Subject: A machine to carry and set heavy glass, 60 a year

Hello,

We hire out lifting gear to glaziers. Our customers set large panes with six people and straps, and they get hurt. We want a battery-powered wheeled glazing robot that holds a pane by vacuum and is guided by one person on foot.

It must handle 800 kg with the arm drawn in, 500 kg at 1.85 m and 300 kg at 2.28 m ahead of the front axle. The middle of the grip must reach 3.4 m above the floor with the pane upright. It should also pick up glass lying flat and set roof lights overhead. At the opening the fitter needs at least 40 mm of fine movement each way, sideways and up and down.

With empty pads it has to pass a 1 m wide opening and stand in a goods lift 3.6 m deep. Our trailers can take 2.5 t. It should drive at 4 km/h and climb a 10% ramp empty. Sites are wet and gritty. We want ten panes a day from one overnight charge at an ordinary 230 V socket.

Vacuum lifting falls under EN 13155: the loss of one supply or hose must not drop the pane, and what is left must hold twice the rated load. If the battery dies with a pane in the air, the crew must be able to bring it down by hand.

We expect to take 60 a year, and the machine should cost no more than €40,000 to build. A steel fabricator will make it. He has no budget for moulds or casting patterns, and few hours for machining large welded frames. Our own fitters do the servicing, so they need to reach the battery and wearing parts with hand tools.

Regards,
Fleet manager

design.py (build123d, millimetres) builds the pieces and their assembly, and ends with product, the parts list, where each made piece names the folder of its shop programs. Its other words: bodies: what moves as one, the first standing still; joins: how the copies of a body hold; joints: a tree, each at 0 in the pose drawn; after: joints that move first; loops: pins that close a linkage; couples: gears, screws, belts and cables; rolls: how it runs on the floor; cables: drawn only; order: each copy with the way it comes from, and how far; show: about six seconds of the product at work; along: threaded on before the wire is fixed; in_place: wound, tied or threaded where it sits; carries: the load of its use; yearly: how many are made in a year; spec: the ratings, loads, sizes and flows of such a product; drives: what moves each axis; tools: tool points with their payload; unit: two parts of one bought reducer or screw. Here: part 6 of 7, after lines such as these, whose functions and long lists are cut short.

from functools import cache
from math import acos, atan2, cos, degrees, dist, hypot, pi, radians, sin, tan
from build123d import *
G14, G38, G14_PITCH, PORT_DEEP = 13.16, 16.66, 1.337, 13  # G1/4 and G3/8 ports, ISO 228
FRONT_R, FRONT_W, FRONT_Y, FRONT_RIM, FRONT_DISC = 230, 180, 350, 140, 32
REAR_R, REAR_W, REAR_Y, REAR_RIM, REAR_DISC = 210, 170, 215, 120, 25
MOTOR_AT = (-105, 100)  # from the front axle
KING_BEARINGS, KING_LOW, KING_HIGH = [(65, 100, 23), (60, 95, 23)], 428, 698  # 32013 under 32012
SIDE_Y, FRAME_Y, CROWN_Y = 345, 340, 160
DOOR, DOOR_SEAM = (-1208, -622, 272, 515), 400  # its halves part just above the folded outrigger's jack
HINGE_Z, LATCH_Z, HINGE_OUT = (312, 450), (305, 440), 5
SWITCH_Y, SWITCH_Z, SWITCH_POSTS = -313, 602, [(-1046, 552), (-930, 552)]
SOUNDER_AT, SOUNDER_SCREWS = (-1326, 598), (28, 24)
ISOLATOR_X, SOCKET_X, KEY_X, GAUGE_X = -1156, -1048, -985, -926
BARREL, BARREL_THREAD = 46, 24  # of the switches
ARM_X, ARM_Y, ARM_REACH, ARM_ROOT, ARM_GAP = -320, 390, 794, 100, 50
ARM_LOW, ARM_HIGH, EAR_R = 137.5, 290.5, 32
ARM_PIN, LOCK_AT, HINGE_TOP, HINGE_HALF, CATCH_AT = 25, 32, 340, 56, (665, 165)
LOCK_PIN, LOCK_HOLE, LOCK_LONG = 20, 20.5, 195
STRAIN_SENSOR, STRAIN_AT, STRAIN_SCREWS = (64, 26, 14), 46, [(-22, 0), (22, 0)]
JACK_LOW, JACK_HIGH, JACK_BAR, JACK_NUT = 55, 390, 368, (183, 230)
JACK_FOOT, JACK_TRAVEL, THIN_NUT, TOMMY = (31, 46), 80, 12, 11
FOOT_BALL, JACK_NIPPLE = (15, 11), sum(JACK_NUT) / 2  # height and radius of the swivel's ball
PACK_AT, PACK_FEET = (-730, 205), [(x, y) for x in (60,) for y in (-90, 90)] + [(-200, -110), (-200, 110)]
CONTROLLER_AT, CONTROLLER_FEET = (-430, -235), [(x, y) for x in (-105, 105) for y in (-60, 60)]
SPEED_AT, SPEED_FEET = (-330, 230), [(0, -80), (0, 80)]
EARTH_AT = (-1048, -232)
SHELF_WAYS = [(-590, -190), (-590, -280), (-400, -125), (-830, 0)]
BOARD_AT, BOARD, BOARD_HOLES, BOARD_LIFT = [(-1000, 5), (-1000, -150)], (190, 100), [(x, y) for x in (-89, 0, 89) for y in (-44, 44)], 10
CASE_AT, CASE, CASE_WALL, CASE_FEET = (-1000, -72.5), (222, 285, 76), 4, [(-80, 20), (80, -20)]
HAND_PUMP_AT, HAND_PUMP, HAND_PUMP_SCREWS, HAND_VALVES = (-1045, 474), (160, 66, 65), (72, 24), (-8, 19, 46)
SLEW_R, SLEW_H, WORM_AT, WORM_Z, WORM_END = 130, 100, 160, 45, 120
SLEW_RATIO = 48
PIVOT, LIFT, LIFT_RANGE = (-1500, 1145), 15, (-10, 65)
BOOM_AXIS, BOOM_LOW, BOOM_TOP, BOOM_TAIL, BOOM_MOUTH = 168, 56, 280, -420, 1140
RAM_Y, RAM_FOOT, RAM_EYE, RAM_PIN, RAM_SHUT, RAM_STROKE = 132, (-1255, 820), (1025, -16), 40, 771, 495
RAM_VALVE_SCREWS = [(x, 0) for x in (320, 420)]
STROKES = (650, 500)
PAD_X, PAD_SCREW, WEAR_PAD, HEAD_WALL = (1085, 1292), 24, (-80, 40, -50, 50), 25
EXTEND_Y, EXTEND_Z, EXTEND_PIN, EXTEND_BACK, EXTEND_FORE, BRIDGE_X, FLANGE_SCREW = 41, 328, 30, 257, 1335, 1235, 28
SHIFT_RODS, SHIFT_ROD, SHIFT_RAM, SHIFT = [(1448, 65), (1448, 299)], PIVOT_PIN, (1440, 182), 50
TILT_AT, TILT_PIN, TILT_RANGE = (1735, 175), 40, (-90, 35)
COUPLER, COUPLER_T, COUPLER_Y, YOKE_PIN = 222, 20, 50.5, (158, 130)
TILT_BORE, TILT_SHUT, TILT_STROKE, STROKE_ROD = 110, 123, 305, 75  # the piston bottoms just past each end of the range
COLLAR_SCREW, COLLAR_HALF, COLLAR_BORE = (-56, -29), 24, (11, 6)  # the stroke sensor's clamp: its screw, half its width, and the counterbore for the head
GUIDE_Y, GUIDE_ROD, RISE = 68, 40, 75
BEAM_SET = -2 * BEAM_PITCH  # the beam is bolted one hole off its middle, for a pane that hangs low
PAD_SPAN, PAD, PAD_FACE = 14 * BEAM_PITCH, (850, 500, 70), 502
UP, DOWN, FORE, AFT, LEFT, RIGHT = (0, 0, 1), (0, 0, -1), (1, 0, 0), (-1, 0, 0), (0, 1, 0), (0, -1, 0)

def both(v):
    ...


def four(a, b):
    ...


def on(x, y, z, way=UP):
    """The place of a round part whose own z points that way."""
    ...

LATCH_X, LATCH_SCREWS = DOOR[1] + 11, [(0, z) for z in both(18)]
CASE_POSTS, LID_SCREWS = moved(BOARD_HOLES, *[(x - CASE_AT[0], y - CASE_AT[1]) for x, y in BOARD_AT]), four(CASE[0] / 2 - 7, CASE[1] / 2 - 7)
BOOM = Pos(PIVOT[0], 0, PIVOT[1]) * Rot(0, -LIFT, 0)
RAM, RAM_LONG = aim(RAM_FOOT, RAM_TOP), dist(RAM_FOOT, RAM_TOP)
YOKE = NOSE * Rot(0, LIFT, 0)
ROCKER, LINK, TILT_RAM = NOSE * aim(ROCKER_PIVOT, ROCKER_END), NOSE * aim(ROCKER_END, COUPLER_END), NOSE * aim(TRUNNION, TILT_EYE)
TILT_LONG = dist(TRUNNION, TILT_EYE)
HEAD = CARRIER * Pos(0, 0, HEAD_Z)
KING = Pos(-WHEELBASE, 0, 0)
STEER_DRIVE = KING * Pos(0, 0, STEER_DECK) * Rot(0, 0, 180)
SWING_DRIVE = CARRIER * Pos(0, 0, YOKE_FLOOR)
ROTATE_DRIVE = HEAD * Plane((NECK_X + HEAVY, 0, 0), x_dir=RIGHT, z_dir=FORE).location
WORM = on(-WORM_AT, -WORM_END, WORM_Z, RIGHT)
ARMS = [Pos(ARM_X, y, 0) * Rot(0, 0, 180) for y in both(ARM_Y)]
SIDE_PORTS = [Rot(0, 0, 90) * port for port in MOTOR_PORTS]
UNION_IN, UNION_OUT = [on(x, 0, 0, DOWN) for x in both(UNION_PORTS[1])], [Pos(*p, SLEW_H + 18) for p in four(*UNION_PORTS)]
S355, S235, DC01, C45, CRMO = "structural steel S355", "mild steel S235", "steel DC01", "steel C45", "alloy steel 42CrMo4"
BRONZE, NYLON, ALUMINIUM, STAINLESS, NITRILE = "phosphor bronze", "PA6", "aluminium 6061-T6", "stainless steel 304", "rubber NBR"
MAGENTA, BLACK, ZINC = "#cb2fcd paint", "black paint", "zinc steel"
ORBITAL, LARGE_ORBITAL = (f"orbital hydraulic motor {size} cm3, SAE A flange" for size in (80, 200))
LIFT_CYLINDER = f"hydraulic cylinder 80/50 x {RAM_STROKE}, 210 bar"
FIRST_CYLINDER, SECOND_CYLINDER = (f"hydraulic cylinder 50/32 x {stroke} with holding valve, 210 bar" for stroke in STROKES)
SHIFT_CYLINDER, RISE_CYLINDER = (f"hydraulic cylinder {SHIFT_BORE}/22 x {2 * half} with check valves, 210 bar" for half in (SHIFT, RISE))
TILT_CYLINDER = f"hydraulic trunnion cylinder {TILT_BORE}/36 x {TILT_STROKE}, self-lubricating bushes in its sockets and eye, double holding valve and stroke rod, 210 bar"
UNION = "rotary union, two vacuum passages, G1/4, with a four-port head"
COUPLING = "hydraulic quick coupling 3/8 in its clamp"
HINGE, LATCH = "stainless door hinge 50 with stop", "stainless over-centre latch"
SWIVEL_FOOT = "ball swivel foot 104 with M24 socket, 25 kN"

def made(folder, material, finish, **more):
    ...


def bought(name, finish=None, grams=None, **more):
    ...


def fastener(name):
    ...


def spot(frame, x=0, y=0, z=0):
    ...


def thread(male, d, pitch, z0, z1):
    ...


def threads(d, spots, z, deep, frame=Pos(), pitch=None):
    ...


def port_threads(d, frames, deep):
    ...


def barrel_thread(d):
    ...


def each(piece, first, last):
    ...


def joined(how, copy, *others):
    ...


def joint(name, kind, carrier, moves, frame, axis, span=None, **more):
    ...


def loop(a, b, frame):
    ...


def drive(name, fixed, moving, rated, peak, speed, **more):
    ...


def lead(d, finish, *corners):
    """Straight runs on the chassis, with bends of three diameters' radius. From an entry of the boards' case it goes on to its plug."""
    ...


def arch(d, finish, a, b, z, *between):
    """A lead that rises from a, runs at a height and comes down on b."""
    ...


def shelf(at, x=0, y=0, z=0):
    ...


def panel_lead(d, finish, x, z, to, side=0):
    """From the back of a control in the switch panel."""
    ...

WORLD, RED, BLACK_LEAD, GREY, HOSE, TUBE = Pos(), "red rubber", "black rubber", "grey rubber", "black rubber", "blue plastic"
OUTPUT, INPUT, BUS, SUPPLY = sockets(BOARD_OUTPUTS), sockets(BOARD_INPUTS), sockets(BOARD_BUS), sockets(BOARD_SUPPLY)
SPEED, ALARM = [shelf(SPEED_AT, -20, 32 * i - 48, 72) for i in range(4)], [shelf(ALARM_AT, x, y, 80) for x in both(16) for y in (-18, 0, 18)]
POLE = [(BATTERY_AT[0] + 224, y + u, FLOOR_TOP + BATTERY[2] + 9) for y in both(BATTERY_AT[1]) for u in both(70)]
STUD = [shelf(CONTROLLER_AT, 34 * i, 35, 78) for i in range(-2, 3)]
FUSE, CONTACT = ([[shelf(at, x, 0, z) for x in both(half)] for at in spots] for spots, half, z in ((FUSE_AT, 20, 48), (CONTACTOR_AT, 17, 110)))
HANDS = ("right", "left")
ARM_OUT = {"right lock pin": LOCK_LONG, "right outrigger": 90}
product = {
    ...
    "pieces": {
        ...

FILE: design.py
        "Stop plate": made("stop_plate", DC01, MAGENTA),
        "Stop button": bought("emergency stop button 22 mm, two NC contacts, 24 V 6 A", "red plastic", 80, material="plastic", threads=barrel_thread(22)),
        "Stop screw": fastener("ISO7380 M4x10"),
        "Ring nut": bought("switch lock nut M22 x 1.5", "brass", 8, threads=[thread(False, 22, 1.5, 0, 5)]),
        "Signal lamp": bought("signal lamp 24 V 5 W and radio aerial on a bracket", "white plastic", 300, material="plastic"),
        "Unit screw": fastener("ISO4762 M6x12"),
        "Hose clamp": bought("twin hose clamp 2 x 28", "zinc steel", 70),
        "Battery": bought("lead-acid battery 12 V 190 Ah, M8 terminals with covers", "dark grey plastic", 56000, material="plastic"),
        "Battery strap": made("battery_strap", DC01, ZINC),
        "Foot screw": fastener("ISO4762 M8x12"),
        "Battery gate": made("battery_gate", S355, MAGENTA),
        "Gate screw": fastener("ISO4762 M10x16"),
        "Vacuum pump": bought("two-stage diaphragm vacuum pump 24 V 60 W, 35 l/min, -95 kPa, on rubber mounts", "aluminium", 2400),
        "Vacuum tank": bought("steel tank 2 l, G1/4", "blue paint", 1500),
        "Charger": bought("battery charger 230 V to 24 V 30 A, earthed, with mains fuse and thermal cut-out", "aluminium", 4200),
        "Shelf": made("shelf", S235, ZINC),
        "Grommet": bought("cable grommet for a 56 hole", "black rubber", 12, material="rubber"),
        "Shelf screw": fastener("ISO10642 M8x20"),
        "Power pack": bought("hydraulic power pack 24 V 2.2 kW, 8 l/min at 100 bar and 6 at 180, 210 bar relief valve, check valve, thermal switch, return filter, 12 l tank", "black paint", 33000),
        "Manifold": made("manifold", ALUMINIUM, "aluminium"),
        "Gallery fitting": bought("hose fitting G3/8 with sealing ring", "zinc steel", 45, threads=[thread(True, G38, G14_PITCH, -10, 0)]),
        "Port fitting": bought("hose fitting G1/4 with sealing ring", "zinc steel", 30, threads=[thread(True, G14, G14_PITCH, -10, 0)]),
        "Gallery plug": bought("screw plug G3/8 with sealing ring", "zinc steel", 25, threads=[thread(True, G38, G14_PITCH, -10, 0)]),
        "Manifold screw": fastener("ISO4762 M8x80"),
        "Valve": bought("proportional valve ISO 4401-03, closed centre, two 24 V 1.1 A coils with manual override", "blackened steel", 1900),
        "Valve screw": fastener("ISO4762 M5x50"),
        "Traction controller": bought("AC traction controller 24 V 350 A with CAN and brake output", "black plastic", 2800),
        "Contactor": bought("contactor 24 V 400 A", "black plastic", 700),
        "Main fuse": bought("fuse 350 A in its holder", "black plastic", 180, material="plastic"),
        "Control fuse": bought("fuse 15 A in its holder", "black plastic", 150, material="plastic"),
        "Charge fuse": bought("fuse 40 A in its holder", "black plastic", 150, material="plastic"),
        "Vacuum fuse": bought("fuse 5 A in its holder", "black plastic", 150, material="plastic"),
        "Pump fuse": bought("fuse 160 A in its holder", "black plastic", 180, material="plastic"),
        "Pump controller": bought("DC pump motor speed controller 24 V 200 A with CAN and thermal input", "black plastic", 1400),
        "Alarm unit": bought("power failure alarm unit 24 V with a 1.2 Ah back-up battery", "grey plastic", 900, material="plastic"),
        "Level sensor": bought("two-axis inclinometer 24 V, CAN", "aluminium", 200),
        "Earth lock washer": bought("serrated lock washer DIN 6798 A 6.4", "zinc steel", 0.35),
        "Earth lug": bought("crimp ring terminal DIN 46234, M6, 2.5 mm2", "copper", 2),
        "Earth screw": fastener("ISO4017 M6x10"),
        "Radio receiver": bought("radio remote receiver 24 V with CAN and safety relay", "orange plastic", 600, material="plastic"),
        "Vacuum valve": bought("vacuum unit 24 V: filter, check valve and 5 A pump switch on the tank side, on at -80 kPa and off at -87", "aluminium", 500),
        "Release valve": bought("bistable 3/2 vacuum valve G1/4, two 24 V 0.25 A coils, manual override, silencer, 0 to 10 V transducer on the pad side", "aluminium", 350),
        "Release screw": fastener("ISO4762 M6x12"),
        "Board case": bought("IP65 enclosure 222 x 285 x 76 with brass inserts and membrane cable entries", "grey plastic", 800, material="plastic", threads=threads(3, CASE_POSTS, BOARD_LIFT, -7) + threads(4, LID_SCREWS, CASE[2], -10)),
        "Case lid": bought("lid with gasket for the IP65 enclosure 222 x 285", "grey plastic", 300, material="plastic"),
        "Lid screw": fastener("ISO7380 M4x10"),
        "Driver board": made("driver_board", "FR4", "green"),
        "Board screw": fastener("ISO4762 M3x6"),
        "Switch panel": made("switch_panel", DC01, BLACK),
        "Hand pump": bought("panel-mounted hydraulic hand pump 8 cm3, 210 bar relief, with three closed-centre 4/3 hand valves and a checked outlet", "zinc steel", 3800, threads=threads(6, four(*HAND_PUMP_SCREWS), 0, -12)),
        "Pump screw": fastener("ISO7380 M6x12"),
        "Lever clip": bought("nylon pipe clip 18", "black plastic", 4, material="plastic"),
        "Clip screw": fastener("ISO7380 M4x8"),
        "Pump lever": bought("hand pump lever, tube 18 x 400", "zinc steel", 380),
        "Isolator": bought("battery isolator 24 V 400 A, panel mounted", "dark grey plastic", 300, material="plastic", threads=barrel_thread(40)),
        "Charge socket": bought("mains inlet 230 V 16 A with cap, panel mounted", "black plastic", 80, material="plastic", threads=barrel_thread(40)),
        "Key switch": bought("key switch 22 mm, 24 V 20 A", "chrome", 70, threads=barrel_thread(22)),
        "Battery gauge": bought("battery gauge 24 V, panel mounted", "black plastic", 70, material="plastic", threads=barrel_thread(40)),
        "Large ring nut": bought("switch lock nut M40 x 1.5", "brass", 20, threads=[thread(False, 40, 1.5, 0, 5)]),
        "Panel post": bought("hexagon spacer M6 x 30, male and female", "zinc steel", 20, threads=[thread(True, 6, 1, -10, 0), thread(False, 6, 1, 18, 30)]),
        "Post nut": fastener("ISO4032 M6"),
        "Right panel": made("right_panel", DC01, MAGENTA),
        "Sounder": bought("alarm sounder 24 V 3 W", "black plastic", 150, material="plastic", threads=threads(4, four(*SOUNDER_SCREWS), 0, 10)),
        "Small screw": fastener("ISO7380 M4x10"),
        "Lower door": made("lower_door", DC01, MAGENTA),
        "Upper door": made("upper_door", DC01, MAGENTA),
        "Hinge leaf": bought(HINGE, "stainless steel", 30),
        "Door leaf": bought(HINGE, "stainless steel", 25),
        "Hinge nut": fastener("ISO10511 M4"),
        "Cover screw": fastener("ISO7380 M6x10"),
        "Left panel": made("left_panel", DC01, MAGENTA),
        "Front panel": made("front_panel", DC01, MAGENTA),
        "Vent panel": made("vent_panel", DC01, MAGENTA),
        "Left vent panel": made("left_vent_panel", DC01, MAGENTA),
        "Top cover": made("top_cover", DC01, MAGENTA),
        "Seam strap": made("seam_strap", DC01, MAGENTA),
        "Seam screw": fastener("ISO7380 M6x12"),
        "Seam nut": fastener("ISO7040 M6"),
        "Window screw": fastener("ISO7380 M4x10"),
        "Hood slope": made("hood_slope", DC01, MAGENTA),
        "Hood top": made("hood_top", DC01, MAGENTA),
        "Hood nose": made("hood_nose", DC01, MAGENTA),
        "Nose panel": made("nose_panel", DC01, MAGENTA),
        "Latch base": bought(LATCH, "stainless steel", 25),
        "Latch lever": bought(LATCH, "stainless steel", 35),
        "Arm root": made("arm_root", S355, MAGENTA),
        "Arm side": made("arm_side", S355, MAGENTA),
        "Jack nut": made("jack_nut", S355, MAGENTA, threads=[thread(False, 24, 3, *JACK_NUT)]),
        "Arm top": made("arm_top", S235, MAGENTA),
        "Arm ear": made("arm_ear", S355, MAGENTA),
        "Jack screw": made("jack_screw", C45, ZINC, threads=[thread(True, 24, 3, JACK_LOW + JACK_FOOT[0], JACK_BAR - 30)]),
        "Jack lock nut": bought("self-locking thin nut M24", "zinc steel", 55, threads=[thread(False, 24, 3, 0, THIN_NUT)]),
        "Jack foot": bought(SWIVEL_FOOT, "zinc steel", 950),
        "Foot socket": bought(SWIVEL_FOOT, "zinc steel", 130, threads=[thread(False, 24, 3, JACK_FOOT[0] - 1, JACK_FOOT[1])]),
        "Jack nipple": bought("grease nipple DIN 71412 M6", "zinc steel", 4, threads=[thread(True, 6, 1, -5.5, 0)]),
        "Tommy bar": bought("tommy bar 11 x 150", "zinc steel", 100),
        "Tommy grip": bought("push-on grip for 11 mm rod", "black plastic", 15, material="plastic"),
        "Arm handle": bought("folding pull handle", "stainless steel", 90),
        "Arm pin": made("arm_pin", CRMO, "steel"),
        "Lock pin": bought(f"hitch pin {LOCK_PIN} x {LOCK_LONG} of 42CrMo4, with folding ring and sprung ball", "zinc steel", 560),
        "Strain sensor": bought("bolt-on strain sensor with amplifier, 24 V, 0 to 10 V, IP67", "stainless steel", 150, threads=threads(6, STRAIN_SCREWS, 0, 1 - STRAIN_SENSOR[2])),
        "Sensor screw": fastener("ISO7380 M6x16"),
        "Lift barrel": bought(LIFT_CYLINDER, "black paint", 17000, threads=threads(8, RAM_VALVE_SCREWS, 96, -16)),
        "Lift rod": bought(LIFT_CYLINDER, "chrome", 12000),
        "Lift bush": bought("self-lubricating bush ISO 3547 40 x 44 x 40, steel backed PTFE", "steel", 80),
        "Lift pin": made("lift_pin", CRMO, "chrome"),
        "Cross screw": fastener("ISO4762 M10x35"),
        "Lift valve": bought("counterbalance valve, flange mounted, with a 24 V pressure sensor", "zinc steel", 1200),
        "Lift valve screw": fastener("ISO4762 M8x45"),
        "Boom floor": made("boom_floor", S355, MAGENTA),
        "Boom side": made("boom_side", S355, MAGENTA),
        "Boom roof": made("boom_roof", S355, MAGENTA),
        "Boom end": made("boom_end", S355, MAGENTA),
        "Pivot boss": made("pivot_boss", S355, MAGENTA),
        "Eye spacer": made("eye_spacer", S355, MAGENTA),
        "Eye bridge": made("eye_bridge", S355, MAGENTA),
        "Eye lug": made("eye_lug", S355, MAGENTA),
        "Middle tube": made("middle_tube", S355, MAGENTA),
        "Diaphragm": made("diaphragm", S355, MAGENTA),
        "Collar": made("collar", S355, MAGENTA),
        "Cylinder bridge": made("cylinder_bridge", S355, MAGENTA),
        "Bridge cheek": made("bridge_cheek", S355, MAGENTA),
        "Inner tube": made("inner_tube", S355, "silver paint"),
        "Head wall": made("head_wall", S355, MAGENTA),
        "Head plate": made("head_plate", S355, MAGENTA),
        "Guard arm": made("guard_arm", S355, MAGENTA),
        "Shift tube": made("shift_tube", S355, MAGENTA),
        "Guide tube": made("guide_tube", S355, MAGENTA),
        "Guide bush": made("guide_bush", BRONZE, "bronze"),
        "Puck shim": made("puck_shim", STAINLESS, "stainless steel"),
        "Slide puck": made("slide_puck", NYLON, "white plastic"),
        "Pad shim": made("pad_shim", STAINLESS, "stainless steel"),
        "Wear pad": made("wear_pad", NYLON, "white plastic"),
        "Pad screw": fastener("ISO7380 M8x16"),
        "Long side puck": made("long_side_puck", NYLON, "white plastic"),
        "Puck disc": made("puck_disc", S355, ZINC),
        "Puck holder": made("puck_holder", S355, ZINC),
        "Holder screw": fastener("ISO7380 M6x16"),
        "Setting nut": fastener("ISO4035 M10"),
        "Setting screw": fastener("ISO4017 M10x20"),
        "Mouth wiper": made("mouth_wiper", NYLON, "white plastic"),
        "Wiper sleeve": bought("flanged steel sleeve 9 x 25 for M6", "zinc steel", 7),
        "Wiper screw": fastener("ISO4762 M6x35"),
        "Long pad screw": fastener("ISO7380 M8x18"),
        "Side puck": made("side_puck", NYLON, "white plastic"),
        "First barrel": bought(FIRST_CYLINDER, "black paint", 9500, threads=threads(8, four(FLANGE_SCREW, FLANGE_SCREW), 0, -15, on(0, 0, 0, FORE))),
        "First rod": bought(FIRST_CYLINDER, "chrome", 5600),
        "Second barrel": bought(SECOND_CYLINDER, "black paint", 7200, threads=threads(8, four(FLANGE_SCREW, FLANGE_SCREW), 0, -15, on(0, 0, 0, FORE))),
        "Second rod": bought(SECOND_CYLINDER, "chrome", 4600),
        "Flange screw": fastener("ISO4762 M8x25"),
        "Rear extension pin": made("rear_extension_pin", CRMO, "steel"),
        "Small pin collar": made("small_pin_collar", S355, MAGENTA),
        "Small cross screw": fastener("ISO4762 M8x30"),
        "Front extension pin": made("front_extension_pin", CRMO, "steel"),
        "Cheek cap": made("cheek_cap", S355, ZINC),
        "Cheek screw": fastener("ISO7380 M6x12"),
        "Hose guard": made("hose_guard", DC01, BLACK),
        "Shift barrel": bought(SHIFT_CYLINDER, "black paint", 2700),
        "Shift rod": bought(SHIFT_CYLINDER, "chrome", 900, threads=threads(12, [(0, 0)], 0, -24, on(0, 0, 0, FORE))),
        "Shift screw": fastener("ISO4762 M10x25"),
        "Hose channel": made("hose_channel", STAINLESS, "stainless steel"),
        "Hose block": bought("hose anchor block that turns its six lines back", "aluminium", 330),
        "Manual canister": bought("document canister 80 x 330", "black plastic", 350, material="plastic"),
        "Coupling": bought(COUPLING, "black rubber", 250),
        "Coupling nipple": bought(COUPLING, "brass", 120),
        "Coupling tail": bought(COUPLING, "zinc steel", 80),
        "Length sensor": bought("draw-wire length sensor 3 m with inclinometer, 24 V, CAN", "aluminium", 1100),
        "Sensor guard": made("sensor_guard", DC01, BLACK),
        "Pivot pin": made("pivot_pin", CRMO, "steel"),
        "Keeper": made("keeper", S355, ZINC),
        "Large cap screw": fastener("ISO4762 M12x25"),
        "Keeper screw": fastener("ISO4762 M8x16"),
        "Large pin cap": made("large_pin_cap", C45, ZINC),
        "Nose wall": made("nose_wall", S355, MAGENTA),
        "Nose cheek": made("nose_cheek", S355, MAGENTA),
        "Tilt hub": made("tilt_hub", S355, MAGENTA),
        "Nose rib": made("nose_rib", S355, MAGENTA),
        "Fork plate": made("fork_plate", S355, MAGENTA),
        "Fork boss": made("fork_boss", S355, MAGENTA),
        "Shift lug": made("shift_lug", S355, MAGENTA),
        "Rocker hub": made("rocker_hub", S355, MAGENTA),
        "Rocker plate": made("rocker_plate", S355, MAGENTA),
        "Link bush": made("link_bush", BRONZE, "bronze"),
        "Rocker pin": made("rocker_pin", CRMO, "steel"),
        "Tilt barrel": bought(TILT_CYLINDER, "black paint", 16800),
        "Tilt rod": bought(TILT_CYLINDER, "chrome", 6900),
        "Tilt sensor": bought(TILT_CYLINDER, "black paint", 700, threads=threads(6, [COLLAR_SCREW], -1, -23, Rot(90, 0, 0))),
        "Collar screw": fastener("ISO4762 M6x40"),
        "Trunnion": made("trunnion", CRMO, "chrome"),
        "Trunnion screw": fastener("ISO7380 M8x20"),
        "Rod pin": made("rod_pin", CRMO, "steel"),
        "Coupler": made("coupler", S355, MAGENTA),
        "Coupler bush": bought("self-lubricating bush ISO 3547 30 x 34 x 20, steel backed PTFE", "steel", 30),
        "Coupler pin": made("coupler_pin", CRMO, "steel"),
        "Shift guide": made("shift_guide", CRMO, "chrome"),
        "Rod cap": made("rod_cap", C45, ZINC),
        "Lug screw": fastener("ISO4762 M12x45"),
        "Yoke floor": made("yoke_floor", S355, MAGENTA),
        "Yoke side": made("yoke_side", S355, MAGENTA),
        "Yoke web": made("yoke_web", S355, MAGENTA),
        "Yoke rib": made("yoke_rib", S355, MAGENTA),
        "Yoke lug": made("yoke_lug", S355, MAGENTA),
        "Yoke roof": made("yoke_roof", S355, MAGENTA),
        "Carrier floor": made("carrier_floor", S355, MAGENTA),
        "Carrier side": made("carrier_side", S355, MAGENTA),
        "Carrier roof": made("carrier_roof", S355, MAGENTA),
        "Carrier boss": made("carrier_boss", S355, MAGENTA),
        "Slide floor": made("slide_floor", S355, MAGENTA),
        "Neck side": made("neck_side", S355, MAGENTA),
        "Slide roof": made("slide_roof", S355, MAGENTA),
        "Neck flange": made("neck_flange", S355, MAGENTA),
        "Rise barrel": bought(RISE_CYLINDER, "black paint", 2800, threads=threads(12, [(0, 0)], 0, -18, on(0, 0, 0, AFT))),
        "Rise rod": bought(RISE_CYLINDER, "chrome", 1000, threads=threads(12, [(0, 0)], 0, -24, on(0, 0, 0, FORE))),
        "Rod screw": fastener("ISO4762 M12x30"),
        "Barrel bolt": fastener("ISO4017 M12x25"),
        "Swing bush": bought("self-lubricating flanged bush ISO 3547 40 x 44 x 30, steel backed PTFE", "steel", 70),
        "Rise guide": made("rise_guide", CRMO, "chrome"),
        "Swing motor": bought(LARGE_ORBITAL, "black paint", 5400, threads=port_threads(G38, SIDE_PORTS, 12)),
        "Swing motor shaft": bought(LARGE_ORBITAL, "steel", 1200),
        "Rotation motor": bought(ORBITAL, "black paint", 5200, threads=port_threads(G38, SIDE_PORTS, 12)),
        "Wrist valve": bought("valve bank, five closed-centre proportional sections with 24 V 0.8 A coils and manual override, 150 bar port reliefs on both motor sections", "zinc steel", 5500),
        "Valve guard": made("valve_guard", DC01, BLACK),
        "Union body": bought(UNION, "aluminium", 350, threads=port_threads(G14, UNION_IN, 11)),
        "Union rotor": bought(UNION, "aluminium", 480, threads=port_threads(G14, UNION_OUT, 11)),
        "Union fitting": bought("push-in fitting G1/4 for 10 mm tube", "brass", 30, threads=[thread(True, G14, G14_PITCH, -9, 0)]),
        "Union screw": fastener("ISO4762 M5x12"),
        "Tilt pin": made("tilt_pin", CRMO, "steel"),
        "Yoke pin": made("yoke_pin", CRMO, "steel"),
        "Hub front": made("hub_front", S355, MAGENTA),
        "Beam sleeve": made("beam_sleeve", S355, MAGENTA),
        "Hub side": made("hub_side", S235, MAGENTA),
        "Hub back": made("hub_back", S355, MAGENTA),
        "Hub union": bought("push-in bulkhead union G3/8 for 10 mm tube at both ends", "brass", 45, threads=[thread(True, G38, G14_PITCH, -8, 0)]),
        "Beam": made("beam", S355, MAGENTA),
        "Clamp nut": fastener("ISO4035 M10"),
        "Clamp screw": fastener("ISO4017 M10x20"),
        "Beam stop": fastener("ISO4762 M8x12"),
        "Beam cap": bought("ribbed plug for 60 x 60 x 5 tube", "#cb2fcd plastic", 25, material="plastic"),
        "Pad disc": made("pad_disc", S355, BLACK),
        "Saddle plate": made("saddle_plate", S355, BLACK),
        "Pad spider": made("pad_spider", S355, BLACK),
        "Pad buffer": bought("polyurethane spring 30 x 20 x 25, 90 Shore A", "black rubber", 11, material="rubber"),
        "Pad stud": made("pad_stud", C45, ZINC),
        "Stud washer": bought("large washer ISO 7093 M10", "zinc steel", 12),
        "Pad plate": made("pad_plate", ALUMINIUM, "black paint"),
        "Stud screw": fastener("ISO4762 M10x100"),
        "Outer seal": bought("vacuum lip seal ring 850 x 500 with dovetail foot, NBR 45 Shore A", "black rubber", 700, material=NITRILE),
        "Inner seal": bought("vacuum double lip seal ring 722 x 344 with dovetail foot, NBR 45 Shore A", "black rubber", 620, material=NITRILE),
        "Outer mat": made("outer_mat", NITRILE, "black rubber"),
        "Inner mat": made("inner_mat", NITRILE, "black rubber"),
        "Pad fitting": bought("push-in fitting G1/4 for 10 mm tube", "brass", 30, threads=[thread(True, G14, G14_PITCH, -9, 0)]),
        "Pad gauge": bought("vacuum gauge 50, G1/4 at the back, with red and green range", "black plastic", 110, threads=[thread(True, G14, G14_PITCH, -9, 0)]),
        "Beam strap": made("beam_strap", S355, BLACK),
        "Strap screw": fastener("ISO4762 M10x16"),
        "Beam pin": bought("shoulder screw ISO 7379 13 x 70, M10", "zinc steel", 95, threads=[thread(True, 10, 1.5, -86.2, -70.2)]),
        "Beam nut": fastener("ISO4032 M10"),
        "Hose tie": bought("cable tie 12 x 350", "blue plastic", 6, material="plastic"),
        "Pane": bought("laminated glass pane 15 x 1060 x 2100", "clear", 80000, material="glass", prop=True),
    },
    "bodies": {
        "chassis": ["Floor-1"],
        "traction rotor": ["Traction rotor-1"],
        "right front wheel": ["Half shaft-1", "Front rim-1", "Front tyre-1", *each("Front wheel bolt", 1, 8)],
        "left front wheel": ["Half shaft-2", "Front rim-2", "Front tyre-2", *each("Front wheel bolt", 9, 16)],
        "steering": ["Kingpin cone-1", "Setting cone-1", "Kingpin-1", "Rear axle-1", "Kingpin nut-1", "Slew ring-1", "Steering cap-1", *each("Steering bolt", 1, 6), *each("Hub cone", 1, 4), "Axle nut-1", "Axle nut-2",
            "Thrust washer-1", "Thrust washer-2", "Split pin-1", "Split pin-2"],
        "steering worm": ["Slew worm-1", "Motor shaft-1"],
        "right rear wheel": ["Rear hub-1", "Hub cup-1", "Hub cup-2", "Hub cap-1", "Rear rim-1", "Rear tyre-1", *each("Rear wheel bolt", 1, 5)],
        "left rear wheel": ["Rear hub-2", "Hub cup-3", "Hub cup-4", "Hub cap-2", "Rear rim-2", "Rear tyre-2", *each("Rear wheel bolt", 6, 10)],
        "lower door": ["Lower door-1", "Door leaf-1", *each("Small screw", 9, 10), *each("Hinge nut", 5, 6)],
        "upper door": ["Upper door-1", "Door leaf-2", *each("Small screw", 11, 12), *each("Hinge nut", 7, 8)],
        "lower latch": ["Latch lever-1"],
        "upper latch": ["Latch lever-2"],
        "right outrigger": ["Arm root-1", "Arm side-1", "Arm side-2", "Jack nut-1", "Arm top-1", "Arm ear-1", "Arm ear-2", "Jack nipple-1", "Strain sensor-1", "Sensor screw-1", "Sensor screw-2", "Arm handle-1", "Unit screw-49", "Arm pin-1", "Pin cap-1", "Pin cap-2", "Cap screw-1",
            "Cap screw-2"],
        "right jack": ["Jack screw-1", "Jack lock nut-1", "Jack lock nut-2", "Foot socket-1", "Tommy bar-1", "Tommy grip-1"],
        "right foot": ["Jack foot-1"],
        "right lock pin": ["Lock pin-1"],
        "left outrigger": ["Arm root-2", "Arm side-3", "Arm side-4", "Jack nut-2", "Arm top-2", "Arm ear-3", "Arm ear-4", "Jack nipple-2", "Strain sensor-2", "Sensor screw-3", "Sensor screw-4", "Arm handle-2", "Unit screw-50", "Arm pin-2", "Pin cap-3", "Pin cap-4", "Cap screw-3",
            "Cap screw-4"],
        "left jack": ["Jack screw-2", "Jack lock nut-3", "Jack lock nut-4", "Foot socket-2", "Tommy bar-2", "Tommy grip-2"],
        "left foot": ["Jack foot-2"],
        "left lock pin": ["Lock pin-2"],
        "right lift barrel": ["Lift barrel-1", "Lift bush-1", "Lift valve-1", "Lift valve screw-1", "Lift valve screw-2"],
        "left lift barrel": ["Lift barrel-2", "Lift bush-3", "Lift valve-2", "Lift valve screw-3", "Lift valve screw-4"],
        "right lift rod": ["Lift rod-1", "Lift bush-2"],
        "left lift rod": ["Lift rod-2", "Lift bush-4"],
        "outer boom": ["Boom floor-1", "Boom side-1", "Boom side-2", "Boom roof-1", "Boom end-1", "Pivot boss-1", "Pivot boss-2", "Eye spacer-1", "Eye spacer-2", "Eye bridge-1", "Eye bridge-2", "Eye lug-1",
            "Eye lug-2", "Pad shim-3", "Pad shim-4", "Wear pad-3", "Wear pad-4", "Mouth wiper-1", "Mouth wiper-2", *each("Wiper sleeve", 1, 4), *each("Wiper screw", 1, 4), *each("Long pad screw", 1, 8), *each("Grease nipple", 4, 7),
            *each("Side puck", 1, 4), *each("Puck disc", 5, 8), *each("Puck holder", 5, 8), *each("Holder screw", 17, 32), *each("Setting nut", 5, 8), *each("Setting screw", 5, 8), "First rod-1",
            "Rear extension pin-1", "Small pin collar-1", "Small cross screw-1", "Hose channel-1", "Hose channel-2", *each("Cover screw", 64, 71), "Hose block-1", "Hose block-2",
            *each("Unit screw", 51, 60), "Manual canister-1", "Coupling-1", "Coupling-2", "Coupling nipple-1", "Coupling nipple-2", "Coupling tail-1", "Coupling tail-2", "Hose clamp-3", "Hose clamp-4",
            "Length sensor-1", "Sensor guard-1", "Pivot pin-1", "Keeper-1", "Keeper-2", "Large cap screw-1", "Large cap screw-2", "Large cap screw-5", "Large cap screw-6", *each("Keeper screw", 1, 4),
            "Lift pin-2", "Pin collar-2", "Cross screw-2", "Large pin cap-3", "Large pin cap-4"],
        "middle boom": ["Middle tube-1", *each("Diaphragm", 1, 3), "Collar-1", "Collar-2", "Cylinder bridge-1", "Bridge cheek-1", "Bridge cheek-2", "Cheek cap-1", "Cheek cap-2", *each("Cheek screw", 1, 4), "Pad shim-1", "Pad shim-2", "Wear pad-1", "Wear pad-2", *each("Pad screw", 1, 8), *each("Long side puck", 1, 4),
            *each("Puck disc", 1, 4), *each("Puck holder", 1, 4), *each("Holder screw", 1, 16), *each("Setting nut", 1, 4), *each("Setting screw", 1, 4), *each("Puck shim", 9, 16), *each("Slide puck", 9, 16), "Grease nipple-8",
            "Grease nipple-9", "First barrel-1", "Second barrel-1", *each("Flange screw", 1, 8)],
        "inner boom": ["Inner tube-1", "Head wall-1", "Head plate-1", "Head plate-2", "Guard arm-1", "Guard arm-2", "Shift tube-1", "Shift tube-2", *each("Pivot bush", 3, 6), "Grease nipple-2", "Grease nipple-3",
            *each("Puck shim", 1, 8), *each("Slide puck", 1, 8), "Second rod-1", "Front extension pin-1", "Pin cap-5", "Pin cap-6", "Cap screw-5", "Cap screw-6", "Hose guard-1", *each("Cover screw", 60, 63), "Shift barrel-1",
            "Shift screw-1", "Shift screw-2"],
        "nose": ["Shift rod-1", "Nose wall-1", "Nose cheek-1", "Nose cheek-2", "Tilt hub-1", *each("Nose rib", 1, 4), "Fork plate-1", "Fork plate-2", *each("Fork boss", 1, 4), "Shift lug-1", "Guide bush-1",
            "Guide bush-2", "Grease nipple-10", "Hose clamp-5", "Hose clamp-6", "Unit screw-61", "Unit screw-62", "Rocker pin-1", "Pin cap-7", "Pin cap-8", "Cap screw-7", "Cap screw-8", "Trunnion-1",
            "Trunnion-2", *each("Trunnion screw", 1, 12), "Shift guide-1", "Shift guide-2", *each("Rod cap", 1, 4), *each("Large cap screw", 7, 10), "Lug screw-1"],
        "rocker": ["Rocker hub-1", "Rocker plate-1", "Rocker plate-2", "Link bush-1", "Link bush-2", "Grease nipple-11", "Rod pin-1", *each("Pin cap", 9, 12), *each("Cap screw", 9, 12), "Coupler pin-1"],
        "tilt barrel": ["Tilt barrel-1"],
        "tilt rod": ["Tilt rod-1", "Tilt sensor-1", "Collar screw-1"],
        "right coupler": ["Coupler-1", "Coupler bush-1", "Coupler bush-2"],
        "left coupler": ["Coupler-2", "Coupler bush-3", "Coupler bush-4"],
        "yoke": ["Yoke floor-1", "Yoke side-1", "Yoke side-2", "Yoke web-1", "Yoke rib-1", "Yoke lug-1", "Yoke lug-2", "Yoke roof-1", "Slew housing-2", *each("Slew screw", 13, 18), "Trunnion-3",
            *each("Trunnion screw", 13, 18), "Swing motor-1", "Motor screw-3", "Motor screw-4", "Motor fitting-3", "Motor fitting-4", "Wrist valve-1", "Foot screw-9", "Foot screw-10", "Valve guard-1", *each("Guard screw", 7, 10), "Tilt pin-1",
            "Large pin cap-5", "Large pin cap-6", "Large cap screw-13", "Large cap screw-14", "Yoke pin-1", "Pin cap-13", "Pin cap-14", "Cap screw-13", "Cap screw-14"],
        "carrier": ["Carrier floor-1", "Carrier side-1", "Carrier side-2", "Carrier roof-1", "Carrier boss-1", "Rise barrel-1", "Barrel bolt-1", "Large cap screw-11", "Large cap screw-12", "Swing bush-1", "Rise guide-1", "Rise guide-2",
            "Keeper-3", "Keeper-4", *each("Keeper screw", 5, 8), "Slew ring-2", *each("Slew screw", 7, 12)],
        "slide": ["Slide floor-1", "Neck side-1", "Neck side-2", "Slide roof-1", "Guide tube-1", "Guide tube-2", "Neck flange-1", *each("Guide bush", 3, 6), "Grease nipple-12", "Grease nipple-13", "Rise rod-1",
            "Rod screw-1", "Union body-1", "Union fitting-1", "Union fitting-2", "Union screw-1", "Union screw-2", "Slew housing-3", *each("Slew screw", 19, 24), "Rotation motor-1", "Motor screw-5", "Motor screw-6", "Motor fitting-5", "Motor fitting-6"],
        "swing worm": ["Slew worm-2", "Swing motor shaft-1"],
        "pad frame": ["Union rotor-1", "Slew ring-3", "Hub front-1", "Beam sleeve-1", "Hub side-1", "Hub side-2", "Hub back-1", *each("Slew screw", 25, 30), *each("Union fitting", 3, 6), *each("Hub union", 1, 4),
            *each("Clamp nut", 1, 4), *each("Clamp screw", 1, 4), "Beam stop-1", "Beam stop-2", "Beam cap-1", "Beam cap-2", *each("Pad buffer", 1, 16), *each("Stud washer", 1, 8), *each("Pad fitting", 1, 4), *each("Pad gauge", 1, 4),
            "Beam-1", "Pad disc-1", "Pad disc-2", "Saddle plate-1", "Saddle plate-2", "Pad spider-1", "Pad spider-2", *each("Pad stud", 1, 8), "Pad plate-1", "Pad plate-2", *each("Stud screw", 1, 8),
            "Outer seal-1", "Outer seal-2", "Inner seal-1", "Inner seal-2", "Outer mat-1", "Outer mat-2", "Inner mat-1", "Inner mat-2", "Beam strap-1", "Beam strap-2", *each("Strap screw", 1, 8), *each("Beam pin", 1, 4), *each("Beam nut", 1, 4),
            *each("Hose tie", 1, 4), "Pane-1"],
        "rotation worm": ["Slew worm-3", "Motor shaft-2"],
    },
    # Welds are MAG fillets, TIG on the hood, with lugs and hubs held in line on a mandrel
    # Screws are of grade 10.9 and set with thread locker; the pane is held by vacuum, for which there is no join
    "joins": [
        *joined("weld", "Mast cheek-1", "Steering deck-1"),
        *joined("weld", "Mast cheek-2", "Steering deck-1"),
        *joined("weld", "Tail plate-1", "Steering deck-1", "Mast cheek-1", "Mast cheek-2"),
        *joined("weld", "Mast apron-1", "Mast cheek-1", "Mast cheek-2"),
        *joined("weld", "Tail floor-1", "Mast cheek-1", "Mast cheek-2", "Tail plate-1"),
        *joined("weld", "Mast hub-1", "Mast cheek-1", "Mast cheek-2"),
        *joined("weld", "Mast back-1", "Mast cheek-1", "Mast cheek-2"),
        *joined("weld", "Mast front-1", "Mast cheek-1", "Mast cheek-2"),
        *joined("weld", "Floor-1", "Mast cheek-1", "Mast cheek-2", "Mast apron-1"),
        *joined("weld", "Battery rail-1", "Mast cheek-1"),
        *joined("weld", "Battery rail-2", "Mast cheek-2"),
        *joined("weld", "Front bulkhead-1", "Mast cheek-1", "Mast cheek-2", "Floor-1"),
        *joined("weld", "Rear sill-1", "Floor-1"),
        *joined("weld", "Rear sill-2", "Floor-1"),
        *joined("weld", "Front sill-1", "Floor-1", "Front bulkhead-1"),
        *joined("weld", "Front sill-2", "Floor-1", "Front bulkhead-1"),
        *joined("weld", "Gate lug-1", "Rear sill-1"),
        *joined("weld", "Gate lug-2", "Front sill-1"),
        *joined("weld", "Gate lug-3", "Rear sill-2"),
        *joined("weld", "Gate lug-4", "Front sill-2"),
        *joined("weld", "Sill end-1", "Mast cheek-1", "Floor-1", "Rear sill-1"),
        *joined("weld", "Sill end-2", "Mast cheek-2", "Floor-1", "Rear sill-2"),
        *joined("weld", "Axle cheek-1", "Front bulkhead-1"),
        *joined("weld", "Axle cheek-2", "Front bulkhead-1"),
        *joined("weld", "Bumper-1", "Axle cheek-1", "Axle cheek-2"),
        *joined("weld", "Tow lug-1", "Bumper-1"),
        *joined("weld", "Tow lug-2", "Bumper-1"),
        *joined("weld", "Rear wall-1", "Mast cheek-1", "Rear sill-1"),
        *joined("weld", "Rear wall-2", "Mast cheek-2", "Rear sill-2"),
        *joined("weld", "Side frame-1", "Front bulkhead-1", "Rear sill-1", "Front sill-1", "Bumper-1", "Rear wall-1"),
        *joined("weld", "Side frame-2", "Front bulkhead-1", "Rear sill-2", "Front sill-2", "Bumper-1", "Rear wall-2"),
        *joined("weld", "Foot front-1", "Mast cheek-1"),
        *joined("weld", "Foot front-2", "Mast cheek-2"),
        *joined("weld", "Foot back-1", "Mast cheek-1"),
        *joined("weld", "Foot back-2", "Mast cheek-2"),
        *joined("weld", "Inner lug-1", "Foot front-1"),
        *joined("weld", "Inner lug-2", "Foot front-2"),
        *joined("weld", "Pin collar-1", "Inner lug-2"),
        *joined("weld", "Outer lug-1", "Foot front-1", "Foot back-1"),
        *joined("weld", "Outer lug-2", "Foot front-2", "Foot back-2"),
        *joined("weld", "Foot lid-1", "Mast cheek-1", "Foot front-1", "Foot back-1", "Outer lug-1"),
        *joined("weld", "Foot lid-2", "Mast cheek-2", "Foot front-2", "Foot back-2", "Outer lug-2"),
        *joined("weld", "Hinge rib-1", "Front bulkhead-1", "Mast cheek-1"),
        *joined("weld", "Hinge rib-2", "Front bulkhead-1", "Mast cheek-2"),
        *joined("weld", "Hinge back-1", "Front bulkhead-1", "Front sill-1", "Hinge rib-1"),
        *joined("weld", "Hinge back-2", "Front bulkhead-1", "Front sill-2", "Hinge rib-2"),
        *joined("weld", "Hinge plate-1", "Hinge back-1"),
        *joined("weld", "Hinge plate-2", "Hinge back-1"),
        *joined("weld", "Hinge plate-3", "Hinge back-2"),
        *joined("weld", "Hinge plate-4", "Hinge back-2"),
        *joined("weld", "Hinge web-1", "Hinge plate-1", "Hinge plate-2"),
        *joined("weld", "Hinge web-2", "Hinge plate-3", "Hinge plate-4"),
        *joined("weld", "Rear axle-1", "Kingpin-1"),
        *joined("weld", "Steering back-1", "Steering cover-1"),
        *joined("weld", "Hood top-1", "Hood slope-1"),
        *joined("weld", "Hood nose-1", "Hood slope-1"),
        *joined("weld", "Nose panel-1", "Hood nose-1"),
        *joined("weld", "Arm side-1", "Arm root-1"),
        *joined("weld", "Arm side-2", "Arm root-1"),
        *joined("weld", "Jack nut-1", "Arm side-1", "Arm side-2"),
        *joined("weld", "Arm top-1", "Arm side-1", "Arm side-2", "Jack nut-1"),
        *joined("weld", "Arm ear-1", "Arm root-1", "Arm side-1", "Arm side-2"),
        *joined("weld", "Arm ear-2", "Arm root-1"),
        *joined("weld", "Arm side-3", "Arm root-2"),
        *joined("weld", "Arm side-4", "Arm root-2"),
        *joined("weld", "Jack nut-2", "Arm side-3", "Arm side-4"),
        *joined("weld", "Arm top-2", "Arm side-3", "Arm side-4", "Jack nut-2"),
        *joined("weld", "Arm ear-3", "Arm root-2", "Arm side-3", "Arm side-4"),
        *joined("weld", "Arm ear-4", "Arm root-2"),
        *joined("weld", "Boom side-1", "Boom floor-1"),
        *joined("weld", "Boom side-2", "Boom floor-1"),
        *joined("weld", "Boom roof-1", "Boom side-1", "Boom side-2"),
        *joined("weld", "Boom end-1", "Boom side-1", "Boom side-2", "Boom roof-1"),
        *joined("weld", "Pivot boss-1", "Boom side-1"),
        *joined("weld", "Pivot boss-2", "Boom side-2"),
        *joined("weld", "Eye spacer-1", "Boom side-1"),
        *joined("weld", "Eye spacer-2", "Boom side-2"),
        *joined("weld", "Eye bridge-1", "Boom side-1"),
        *joined("weld", "Eye bridge-2", "Boom side-2"),
        *joined("weld", "Eye lug-1", "Eye bridge-1"),
        *joined("weld", "Eye lug-2", "Eye bridge-2"),
        *joined("weld", "Pin collar-2", "Boom side-1"),
        *joined("weld", "Small pin collar-1", "Boom side-2"),
        *joined("weld", "Collar-1", "Middle tube-1"),
        *joined("weld", "Collar-2", "Middle tube-1"),
        *joined("weld", "Middle tube-1", *each("Diaphragm", 1, 3)),
        *joined("weld", "Cylinder bridge-1", "Middle tube-1", "Collar-1", "Collar-2"),
        *joined("weld", "Bridge cheek-1", "Collar-1", "Cylinder bridge-1"),
        *joined("weld", "Bridge cheek-2", "Collar-2", "Cylinder bridge-1"),
        *joined("weld", "Head wall-1", "Inner tube-1"),
        *joined("weld", "Head plate-1", "Head wall-1"),
        *joined("weld", "Head plate-2", "Head wall-1"),
        *joined("weld", "Guard arm-1", "Head plate-1"),
        *joined("weld", "Guard arm-2", "Head plate-2"),
        *joined("weld", "Shift tube-1", "Head plate-1", "Head plate-2"),
        *joined("weld", "Shift tube-2", "Head plate-1", "Head plate-2"),
        *joined("weld", "Nose cheek-1", "Nose wall-1"),
        *joined("weld", "Nose cheek-2", "Nose wall-1"),
        *joined("weld", "Tilt hub-1", "Nose cheek-1", "Nose cheek-2"),
        *joined("weld", "Nose rib-1", "Nose wall-1", "Nose cheek-2"),
        *joined("weld", "Nose rib-2", "Nose wall-1", "Nose cheek-2"),
        *joined("weld", "Nose rib-3", "Nose wall-1", "Nose cheek-1"),
        *joined("weld", "Nose rib-4", "Nose wall-1", "Nose cheek-1"),
        *joined("weld", "Fork plate-1", "Nose wall-1"),
        *joined("weld", "Fork plate-2", "Nose wall-1"),
        *joined("weld", "Fork boss-1", "Fork plate-1"),
        *joined("weld", "Fork boss-2", "Fork plate-1"),
        *joined("weld", "Fork boss-3", "Fork plate-2"),
        *joined("weld", "Fork boss-4", "Fork plate-2"),
        *joined("weld", "Shift lug-1", "Fork plate-1"),
        *joined("weld", "Rocker plate-1", "Rocker hub-1"),
        *joined("weld", "Rocker plate-2", "Rocker hub-1"),
        *joined("weld", "Yoke side-1", "Yoke floor-1"),
        *joined("weld", "Yoke side-2", "Yoke floor-1"),
        *joined("weld", "Yoke web-1", "Yoke side-1", "Yoke side-2"),
        *joined("weld", "Yoke rib-1", "Yoke side-1", "Yoke side-2", "Yoke web-1"),
        *joined("weld", "Yoke lug-1", "Yoke web-1", "Yoke rib-1"),
        *joined("weld", "Yoke lug-2", "Yoke web-1", "Yoke rib-1"),
        *joined("weld", "Yoke roof-1", "Yoke side-1", "Yoke side-2"),
        *joined("weld", "Carrier side-1", "Carrier floor-1"),
        *joined("weld", "Carrier side-2", "Carrier floor-1"),
        *joined("weld", "Carrier roof-1", "Carrier side-1", "Carrier side-2"),
        *joined("weld", "Carrier boss-1", "Carrier roof-1"),
        *joined("weld", "Neck side-1", "Slide floor-1"),
        *joined("weld", "Neck side-2", "Slide floor-1"),
        *joined("weld", "Slide roof-1", "Neck side-1", "Neck side-2"),
        *joined("weld", "Guide tube-1", "Slide floor-1", "Slide roof-1"),
        *joined("weld", "Guide tube-2", "Slide floor-1", "Slide roof-1"),
        *joined("weld", "Neck flange-1", "Slide floor-1", "Neck side-1", "Neck side-2", "Slide roof-1"),
        *joined("weld", "Beam sleeve-1", "Hub front-1"),
        *joined("weld", "Hub side-1", "Hub front-1", "Beam sleeve-1"),
        *joined("weld", "Hub side-2", "Hub front-1", "Beam sleeve-1"),
        *joined("weld", "Hub back-1", "Hub side-1", "Hub side-2"),
        *joined("weld", "Saddle plate-1", "Pad disc-1"),
        *joined("weld", "Pad spider-1", "Pad disc-1"),
        *joined("weld", "Saddle plate-2", "Pad disc-2"),
        *joined("weld", "Pad spider-2", "Pad disc-2"),
        *joined("press", "Mast hub-1", "Pivot bush-1", "Pivot bush-2"),
        *joined("snap", "Mast front-1", "Front edging-1"),
        *joined("snap", "Mast back-1", "Back edging-1"),
        *joined("snap", "Front bulkhead-1", "Bulkhead edging-1"),
        *joined("snap", "Mast cheek-1", "Cheek edging-1"),
        *joined("snap", "Mast cheek-2", "Cheek edging-2"),
        *joined("press", "Kingpin-1", "Kingpin cone-1"),
        *joined("press", "Kingpin tube-1", "Kingpin cup-1", "Setting cup-1"),
        *joined("press", "Rear hub-1", "Hub cup-1", "Hub cup-2"),
        *joined("press", "Rear hub-2", "Hub cup-3", "Hub cup-4"),
        *joined("glue", "Trim weight-13", "Weight grip-1"),
        *joined("glue", "Trim weight-14", "Weight grip-2"),
        *joined("rests", "Floor-1", "Battery-1", "Battery-2"),
        *joined("snap", "Shelf-1", *each("Grommet", 1, 4)),
        *joined("snap", "Pump lever-1", "Lever clip-1", "Lever clip-2"),
        *joined("press", "Jack screw-1", "Tommy bar-1"),
        *joined("press", "Tommy bar-1", "Tommy grip-1"),
        *joined("press", "Jack screw-2", "Tommy bar-2"),
        *joined("press", "Tommy bar-2", "Tommy grip-2"),
        *[[eye, f"Lift bush-{i}", "press"] for i, eye in enumerate(("Lift barrel-1", "Lift rod-1", "Lift barrel-2", "Lift rod-2"), 1)],
        *joined("press", "Shift tube-1", "Pivot bush-3", "Pivot bush-4"),
        *joined("press", "Shift tube-2", "Pivot bush-5", "Pivot bush-6"),
        *joined("press", "Inner tube-1", *each("Slide puck", 1, 8)),
        *joined("press", "Middle tube-1", *each("Slide puck", 9, 16)),

        *joined("press", "Tilt hub-1", "Guide bush-1", "Guide bush-2"),
        *joined("press", "Rocker hub-1", "Link bush-1", "Link bush-2"),
        *joined("clamp", "Tilt rod-1", "Tilt sensor-1"),
        *joined("press", "Coupler-1", "Coupler bush-1", "Coupler bush-2"),
        *joined("press", "Coupler-2", "Coupler bush-3", "Coupler bush-4"),
        *joined("press", "Guide tube-1", "Guide bush-3", "Guide bush-4"),
        *joined("press", "Guide tube-2", "Guide bush-5", "Guide bush-6"),
        *joined("press", "Carrier boss-1", "Swing bush-1"),
        *joined("snap", "Pad plate-1", "Outer seal-1", "Inner seal-1"),
        *joined("glue", "Pad plate-1", "Outer mat-1", "Inner mat-1"),
        *joined("snap", "Pad plate-2", "Outer seal-2", "Inner seal-2"),
        *joined("glue", "Pad plate-2", "Outer mat-2", "Inner mat-2"),
        *joined("clamp", "Beam-1", "Beam strap-1", "Beam strap-2"),
        *joined("press", "Beam-1", "Beam cap-1", "Beam cap-2"),
        *joined("tie", "Beam-1", *each("Hose tie", 1, 4)),
    ],
    "joints": [
        *[joint(f"{hand} drive", "hinge", "chassis", f"{hand} front wheel", Pos(0, y, FRONT_R), LEFT) for hand, y in zip(HANDS, both(FRONT_Y))],
        joint("traction rotor", "hinge", "chassis", "traction rotor", Pos(MOTOR_AT[0], 0, FRONT_R + MOTOR_AT[1]), LEFT),
        joint("steer", "hinge", "chassis", "steering", KING * Pos(0, 0, KING_LOW), UP, both(90)),
        joint("steering worm", "hinge", "chassis", "steering worm", STEER_DRIVE * WORM, UP),
        *[joint(f"{hand} rear wheel", "hinge", "steering", f"{hand} rear wheel", KING * Pos(0, y, REAR_R), LEFT) for hand, y in zip(HANDS, both(REAR_Y))],
        joint("lift", "hinge", "chassis", "outer boom", BOOM, RIGHT, [a - LIFT for a in LIFT_RANGE]),
        *[joint(f"{hand} lift barrel", "hinge", "chassis", f"{hand} lift barrel", RAM * Pos(0, y, 0), RIGHT) for hand, y in zip(HANDS, both(RAM_Y))],
        *[joint(f"{hand} lift rod", "slide", f"{hand} lift barrel", f"{hand} lift rod", RAM * Pos(600, y, 0), FORE, (RAM_SHUT - RAM_LONG, RAM_SHUT + RAM_STROKE - RAM_LONG)) for hand, y in zip(HANDS, both(RAM_Y))],
        joint("extension 1", "slide", "outer boom", "middle boom", BOOM * Pos(PAD_X[0], 0, BOOM_AXIS), FORE, (0, STROKES[0])),
        joint("extension 2", "slide", "middle boom", "inner boom", BOOM * Pos(PAD_X[1], 0, BOOM_AXIS), FORE, (0, STROKES[1])),
        joint("side shift", "slide", "inner boom", "nose", BOOM * Pos(SHIFT_RODS[1][0], 0, SHIFT_RODS[1][1]), LEFT, both(SHIFT)),
        joint("tilt", "hinge", "nose", "yoke", YOKE, RIGHT, [a + LIFT for a in TILT_RANGE]),
        joint("rocker", "hinge", "nose", "rocker", ROCKER, RIGHT),
        *[joint(f"{hand} coupler", "hinge", "rocker", f"{hand} coupler", LINK * Pos(0, y, 0), RIGHT) for hand, y in zip(HANDS, both(COUPLER_Y))],
        joint("tilt barrel", "hinge", "nose", "tilt barrel", TILT_RAM, RIGHT),
        joint("tilt rod", "slide", "tilt barrel", "tilt rod", TILT_RAM, FORE, (TILT_SHUT - TILT_LONG, TILT_SHUT + TILT_STROKE - TILT_LONG)),
        joint("swing", "hinge", "yoke", "carrier", SWING_DRIVE * Pos(0, 0, SLEW_H), UP, both(90)),
        joint("swing worm", "hinge", "yoke", "swing worm", SWING_DRIVE * WORM, UP),
        joint("vertical shift", "slide", "carrier", "slide", HEAD * Pos(0, GUIDE_Y, 0), UP, both(RISE)),
        joint("rotation", "hinge", "slide", "pad frame", ROTATE_DRIVE * Pos(0, 0, SLEW_H), UP),
        joint("rotation worm", "hinge", "slide", "rotation worm", ROTATE_DRIVE * WORM, UP),
        *[joint(f"{hand} outrigger", "hinge", "chassis", f"{hand} outrigger", at * Pos(0, 0, ARM_HIGH), way, (0, 90), after={f"{hand} lock pin": LOCK_LONG}) for hand, at, way in zip(HANDS, ARMS, (UP, DOWN))],
        *[joint(f"{hand} lock pin", "slide", f"{hand} outrigger", f"{hand} lock pin", Pos(ARM_X - LOCK_AT, y, ARM_HIGH), UP, (0, LOCK_LONG), comes_out=True) for hand, y in zip(HANDS, both(ARM_Y + LOCK_AT))],
        # The range ends on a level floor; the screw runs 25 further, for loading and hollows, until its stop nut seats
        *[joint(f"{hand} jack", "screw", f"{hand} outrigger", f"{hand} jack", at * Pos(ARM_REACH, 0, JACK_NUT[1]), DOWN, (0, JACK_LOW / 3 * 360), pitch=3, after={f"{hand} lock pin": LOCK_LONG, f"{hand} outrigger": 90}) for hand, at in zip(HANDS, ARMS)],
        *[joint(f"{hand} foot", "ball", f"{hand} jack", f"{hand} foot", at * Pos(ARM_REACH, 0, JACK_LOW + FOOT_BALL[0]), UP, both(6), slack=True) for hand, at in zip(HANDS, ARMS)],
        *[joint(f"{which} latch", "hinge", "chassis", f"{which} latch", Pos(LATCH_X, -SIDE_Y - 8, z), UP, (0, 90), holds_by=[f"Latch lever-{i}", f"Latch base-{i}"], **more) for i, which, z, more in zip((1, 2), ("lower", "upper"), LATCH_Z, ({"after": ARM_OUT}, {}))],
        *[joint(f"{which} door", "hinge", "chassis", f"{which} door", Pos(DOOR[0], -SIDE_Y - HINGE_OUT, z), DOWN, (0, 90), after={**first, f"{which} latch": 90}) for which, z, first in zip(("lower", "upper"), HINGE_Z, (ARM_OUT, {}))],
    ],
    "loops": [
        *[loop(f"{hand} lift rod", "outer boom", RAM * Pos(RAM_LONG, y, 0)) for hand, y in zip(HANDS, both(RAM_Y))],
        *[loop(f"{hand} coupler", "yoke", LINK * Pos(COUPLER, y, 0)) for hand, y in zip(HANDS, both(COUPLER_Y))],
        loop("tilt rod", "rocker", TILT_RAM * Pos(TILT_LONG, 0, 0)),
    ],
    # The differential lets the left wheel run faster or slower than the right; the rotor is coupled to the right one alone
    "couples": [
        {"follows": "traction rotor", "drive": "right drive", "ratio": -32, "between": ["Traction rotor-1", "Half shaft-1"], "unit": True},
        *[{"follows": f"{worm} worm", "drive": axis, "ratio": SLEW_RATIO, "between": [f"Slew worm-{i}", f"Slew ring-{i}"], "unit": True} for i, worm, axis in ((1, "steering", "steer"), (2, "swing", "swing"), (3, "rotation", "rotation"))],
    ],
    # Cylinders are rated at 180 bar and peak at 210, on the side that bears the load; the orbital motors at 140 and 150, of which the worms pass a third
    # Lift and tilt are given on their shortest levers, 294 and 69; with an upright pane at full lift the tilt's is 98, and gives 15000
    # Only the transaxle has a brake: holding valves and self-locking worms hold the other axes
    "drives": [
        drive("right drive", "Traction motor-1", "Traction rotor-1", 380, 800, 280),
        drive("left drive", "Transaxle case-1", "Half shaft-2", 380, 800, 280, **{"with": "right drive"}),
        drive("steer", "Orbital motor-1", "Motor shaft-1", 2300, 2450, 12),
        drive("lift", "Lift barrel-1", "Lift rod-1", 53000, 62000, 2),
        drive("extension 1", "First barrel-1", "First rod-1", 35000, 41000, 50),
        drive("extension 2", "Second barrel-1", "Second rod-1", 35000, 41000, 50),
        drive("side shift", "Shift barrel-1", "Shift rod-1", 28500, 33200, 10),
        drive("tilt", "Tilt barrel-1", "Tilt rod-1", 10600, 12300, 3),
        drive("swing", "Swing motor-1", "Swing motor shaft-1", 5700, 6100, 4),
        drive("vertical shift", "Rise barrel-1", "Rise rod-1", 28500, 33200, 10),
        drive("rotation", "Rotation motor-1", "Motor shaft-2", 2300, 2450, 9),
    ],
    "tools": [{"on": "Beam-1", "at": spot(HEAD, PAD_FACE, 0, BEAM_SET), "payload_kg": 800}],  # retracted; 500 at 1.85 m from the front axle, and 300 at the full reach of 2.28 m
    "rolls": {"along": FORE, "wheels": [["right drive", "Front tyre-1"], ["left drive", "Front tyre-2"], ["right rear wheel", "Rear tyre-1"], ["left rear wheel", "Rear tyre-2"]]},
    # Rails
    #   Battery, 24 V, 350 A fuse: two 12 V 190 Ah in series, through the isolator; charged at 30 A through a 40 A fuse; 70 mm2
    #   Mains, 230 V, 4 A: from the inlet to the charger's own fuse; its earth goes to the charger and to a lug with its own screw and serrated washer on the shelf
    #   Motion, 24 V, 300 A: behind contactor 1, whose coil is fed through the key, both stop buttons and the receiver's safety relay
    #   Control, 24 V, 15 A fuse: behind the key switch, live after a stop; 4 mm2. Each board makes its own 5 V and fuses each output at 2 A
    #   Vacuum 1 and 2, 24 V, a 5 A fuse each: straight from the isolator, so that neither the key, a stop nor the control fuse cuts them
    #   Alarm, 24 V, 1.2 Ah of its own: it sounds when the control rail or either vacuum rail is lost while a pad holds
    # Consumers
    #   Traction motor, 167 A: controller U, V, W; its brake and encoder: the controller's plug, one 8-core lead
    #   Pump motor, 130 A: motion rail, contactor 2, 160 A fuse and speed controller, which reads its thermal switch; the contactor's coil: board 1, output 9
    #   Lift, extension 1, extension 2 and steering valves, 1.1 A a coil: board 1, outputs 1 to 8; signal lamp: output 10; sounder: output 11, through the alarm unit
    #   Side shift, tilt, swing, vertical shift and rotation valves, 0.8 A a coil: board 2, outputs 1 to 10, by the left sleeve
    #   Vacuum pumps, 2.5 A: each its own rail, through its unit's pump switch, which stops it once the tank is charged
    #   Release valves, 0.25 A a coil: both grip coils from board 2, output 11; each release coil from output 12, and each transducer to input 2, of its own board
    #   Lift pressures: board 1, inputs 1 and 4; stop loop: input 3; outrigger strain sensors: inputs 5 and 6; tilt stroke: board 2, input 1, by the left sleeve; outrigger switches: inputs 3 and 4; the battery gauge is fed from plug 5
    #   CAN: steering encoder, junction box, level sensor, receiver, pump and traction controllers, board 1, board 2, then the length sensor and, by the left sleeve, the swing and rotation encoders
    # Interlocks
    #   The release valves keep their state without power, and start vented; release needs two buttons held, and neither board alone frees both circuits
    #   Only while they are set to grip: above -78 kPa in either circuit the lamp flashes, the sounder sounds and the boom will not lift
    #   Lift pressure, boom length and angle cut each move that would pass the load chart, and the level sensor each that would add to a lean of 2 degrees, travel too while a pad holds
    #   At any load, two or more of swing past 15 degrees, steering past 30 and boom over 20 need both outriggers pinned out and 1 kN on each jack:
    #   with the charted load it then takes a lean of 5.8 degrees to tip it on its wheels, and 11.6 on its jacks
    #   Travel is cut while either jack bears; with an arm pinned out it is held to a creep
    #   Above 45 degrees, where its tail nears the steering housing, the boom creeps and the sounder sounds
    #   Without power, the hand pump behind the door draws in and lowers the boom by its own valves, and feeds the wrist's overrides
    "cables": [
        # Battery and motion rails
        lead(14, RED, POLE[0], (*SHELF_WAYS[1], POLE[0][2]), (*SHELF_WAYS[1], 610), (*FUSE[0][1][:2], 610), FUSE[0][1]),
        lead(14, BLACK_LEAD, POLE[1], (-600, -127, 370), (-560, -110, 314), (-560, 110, 314), (-600, 127, 370), POLE[2]),
        lead(14, BLACK_LEAD, POLE[3], (-590, 250, 370), (-560, 150, 288), (-560, -130, 288), (*SHELF_WAYS[0], 330), (*SHELF_WAYS[0], 580), (*STUD[1][:2], 580), STUD[1]),
        panel_lead(14, RED, ISOLATOR_X, 510, FUSE[0][0], -9),
        panel_lead(14, RED, ISOLATOR_X, 690, CONTACT[0][0], 9),
        arch(14, RED, CONTACT[0][1], STUD[0], 560),
        arch(14, RED, CONTACT[0][1], CONTACT[1][1], 600),
        lead(14, RED, CONTACT[1][0], (*CONTACT[1][0][:2], 700), (-470, 90, 690), (-400, FUSE[5][0][1], 560), (*FUSE[5][0][:2], 520), FUSE[5][0]),
        arch(14, RED, FUSE[5][1], SPEED[0], 560),
        lead(14, BLACK_LEAD, STUD[1], (*STUD[1][:2], 672), (-440, 130, 672), (-385, SPEED[1][1] - 40, 640), (*SPEED[1][:2], 560), SPEED[1]),
        *[arch(14, colour, stud, shelf(PACK_AT, x, 0, 194), z) for colour, stud, x, z in ((RED, SPEED[2], 300, 645), (BLACK_LEAD, SPEED[3], 250, 640))],
        lead(5, GREY, shelf(SPEED_AT, 26, 15, 72), shelf(SPEED_AT, 26, 15, 130), shelf(PACK_AT, 370, 0, 130), shelf(PACK_AT, 340, 0, 130)),
        *[lead(14, BLACK_LEAD, stud, (*stud[:2], 610 - 22 * i), (-310, -140 + 20 * i, 500), (-200, -120 + 20 * i, 495), (-125 + 20 * i, 140, 510), (-125 + 20 * i, 140, 435)) for i, stud in enumerate(STUD[2:])],
        lead(8, GREY, shelf(CONTROLLER_AT, 15, -45, 80), shelf(CONTROLLER_AT, 15, -45, 130), (-300, -170, 475), (-210, -165, 475), (-190, 215, 470), (MOTOR_AT[0], 219, 440), (MOTOR_AT[0], 219, 375)),
        # Charging
        lead(8, BLACK_LEAD, (SOCKET_X, SWITCH_Y + BARREL, SWITCH_Z), (SOCKET_X, -200, SWITCH_Z), (-845, -60, 560), (-830, -16, 500), (-830, -16, 300), (-578, -16, 300), (-578, 150, 300), (-590, 160, 175), (-552, 160, 175)),
        lead(6, RED, (-552, 190, 175), (-590, 190, 175), (-600, 140, 300), (-542, 110, 300), (-542, -110, 300), (-578, -270, 340), (-578, -270, 510), (*FUSE[2][1][:2], 510), FUSE[2][1]),
        arch(6, RED, FUSE[2][0], FUSE[0][1], 500),
        lead(4, "green rubber", (SOCKET_X + 8, SWITCH_Y + BARREL, SWITCH_Z - 8), (EARTH_AT[0] + 34, EARTH_AT[1], SWITCH_Z - 8), shelf(EARTH_AT, 34, 0, 4), shelf(EARTH_AT, 16, 0, 4)),
        lead(6, BLACK_LEAD, (-552, 240, 175), (-590, 240, 175), (-590, 275, 340), (-640, 275, 370), POLE[3]),
        # Control rail and stop loop
        arch(5, RED, CONTACT[0][0], FUSE[1][1], 550),
        panel_lead(5, RED, KEY_X, 540, FUSE[1][0], 5),
        *[panel_lead(7, GREY, KEY_X, 530, plus, -5) for plus, _ in SUPPLY],
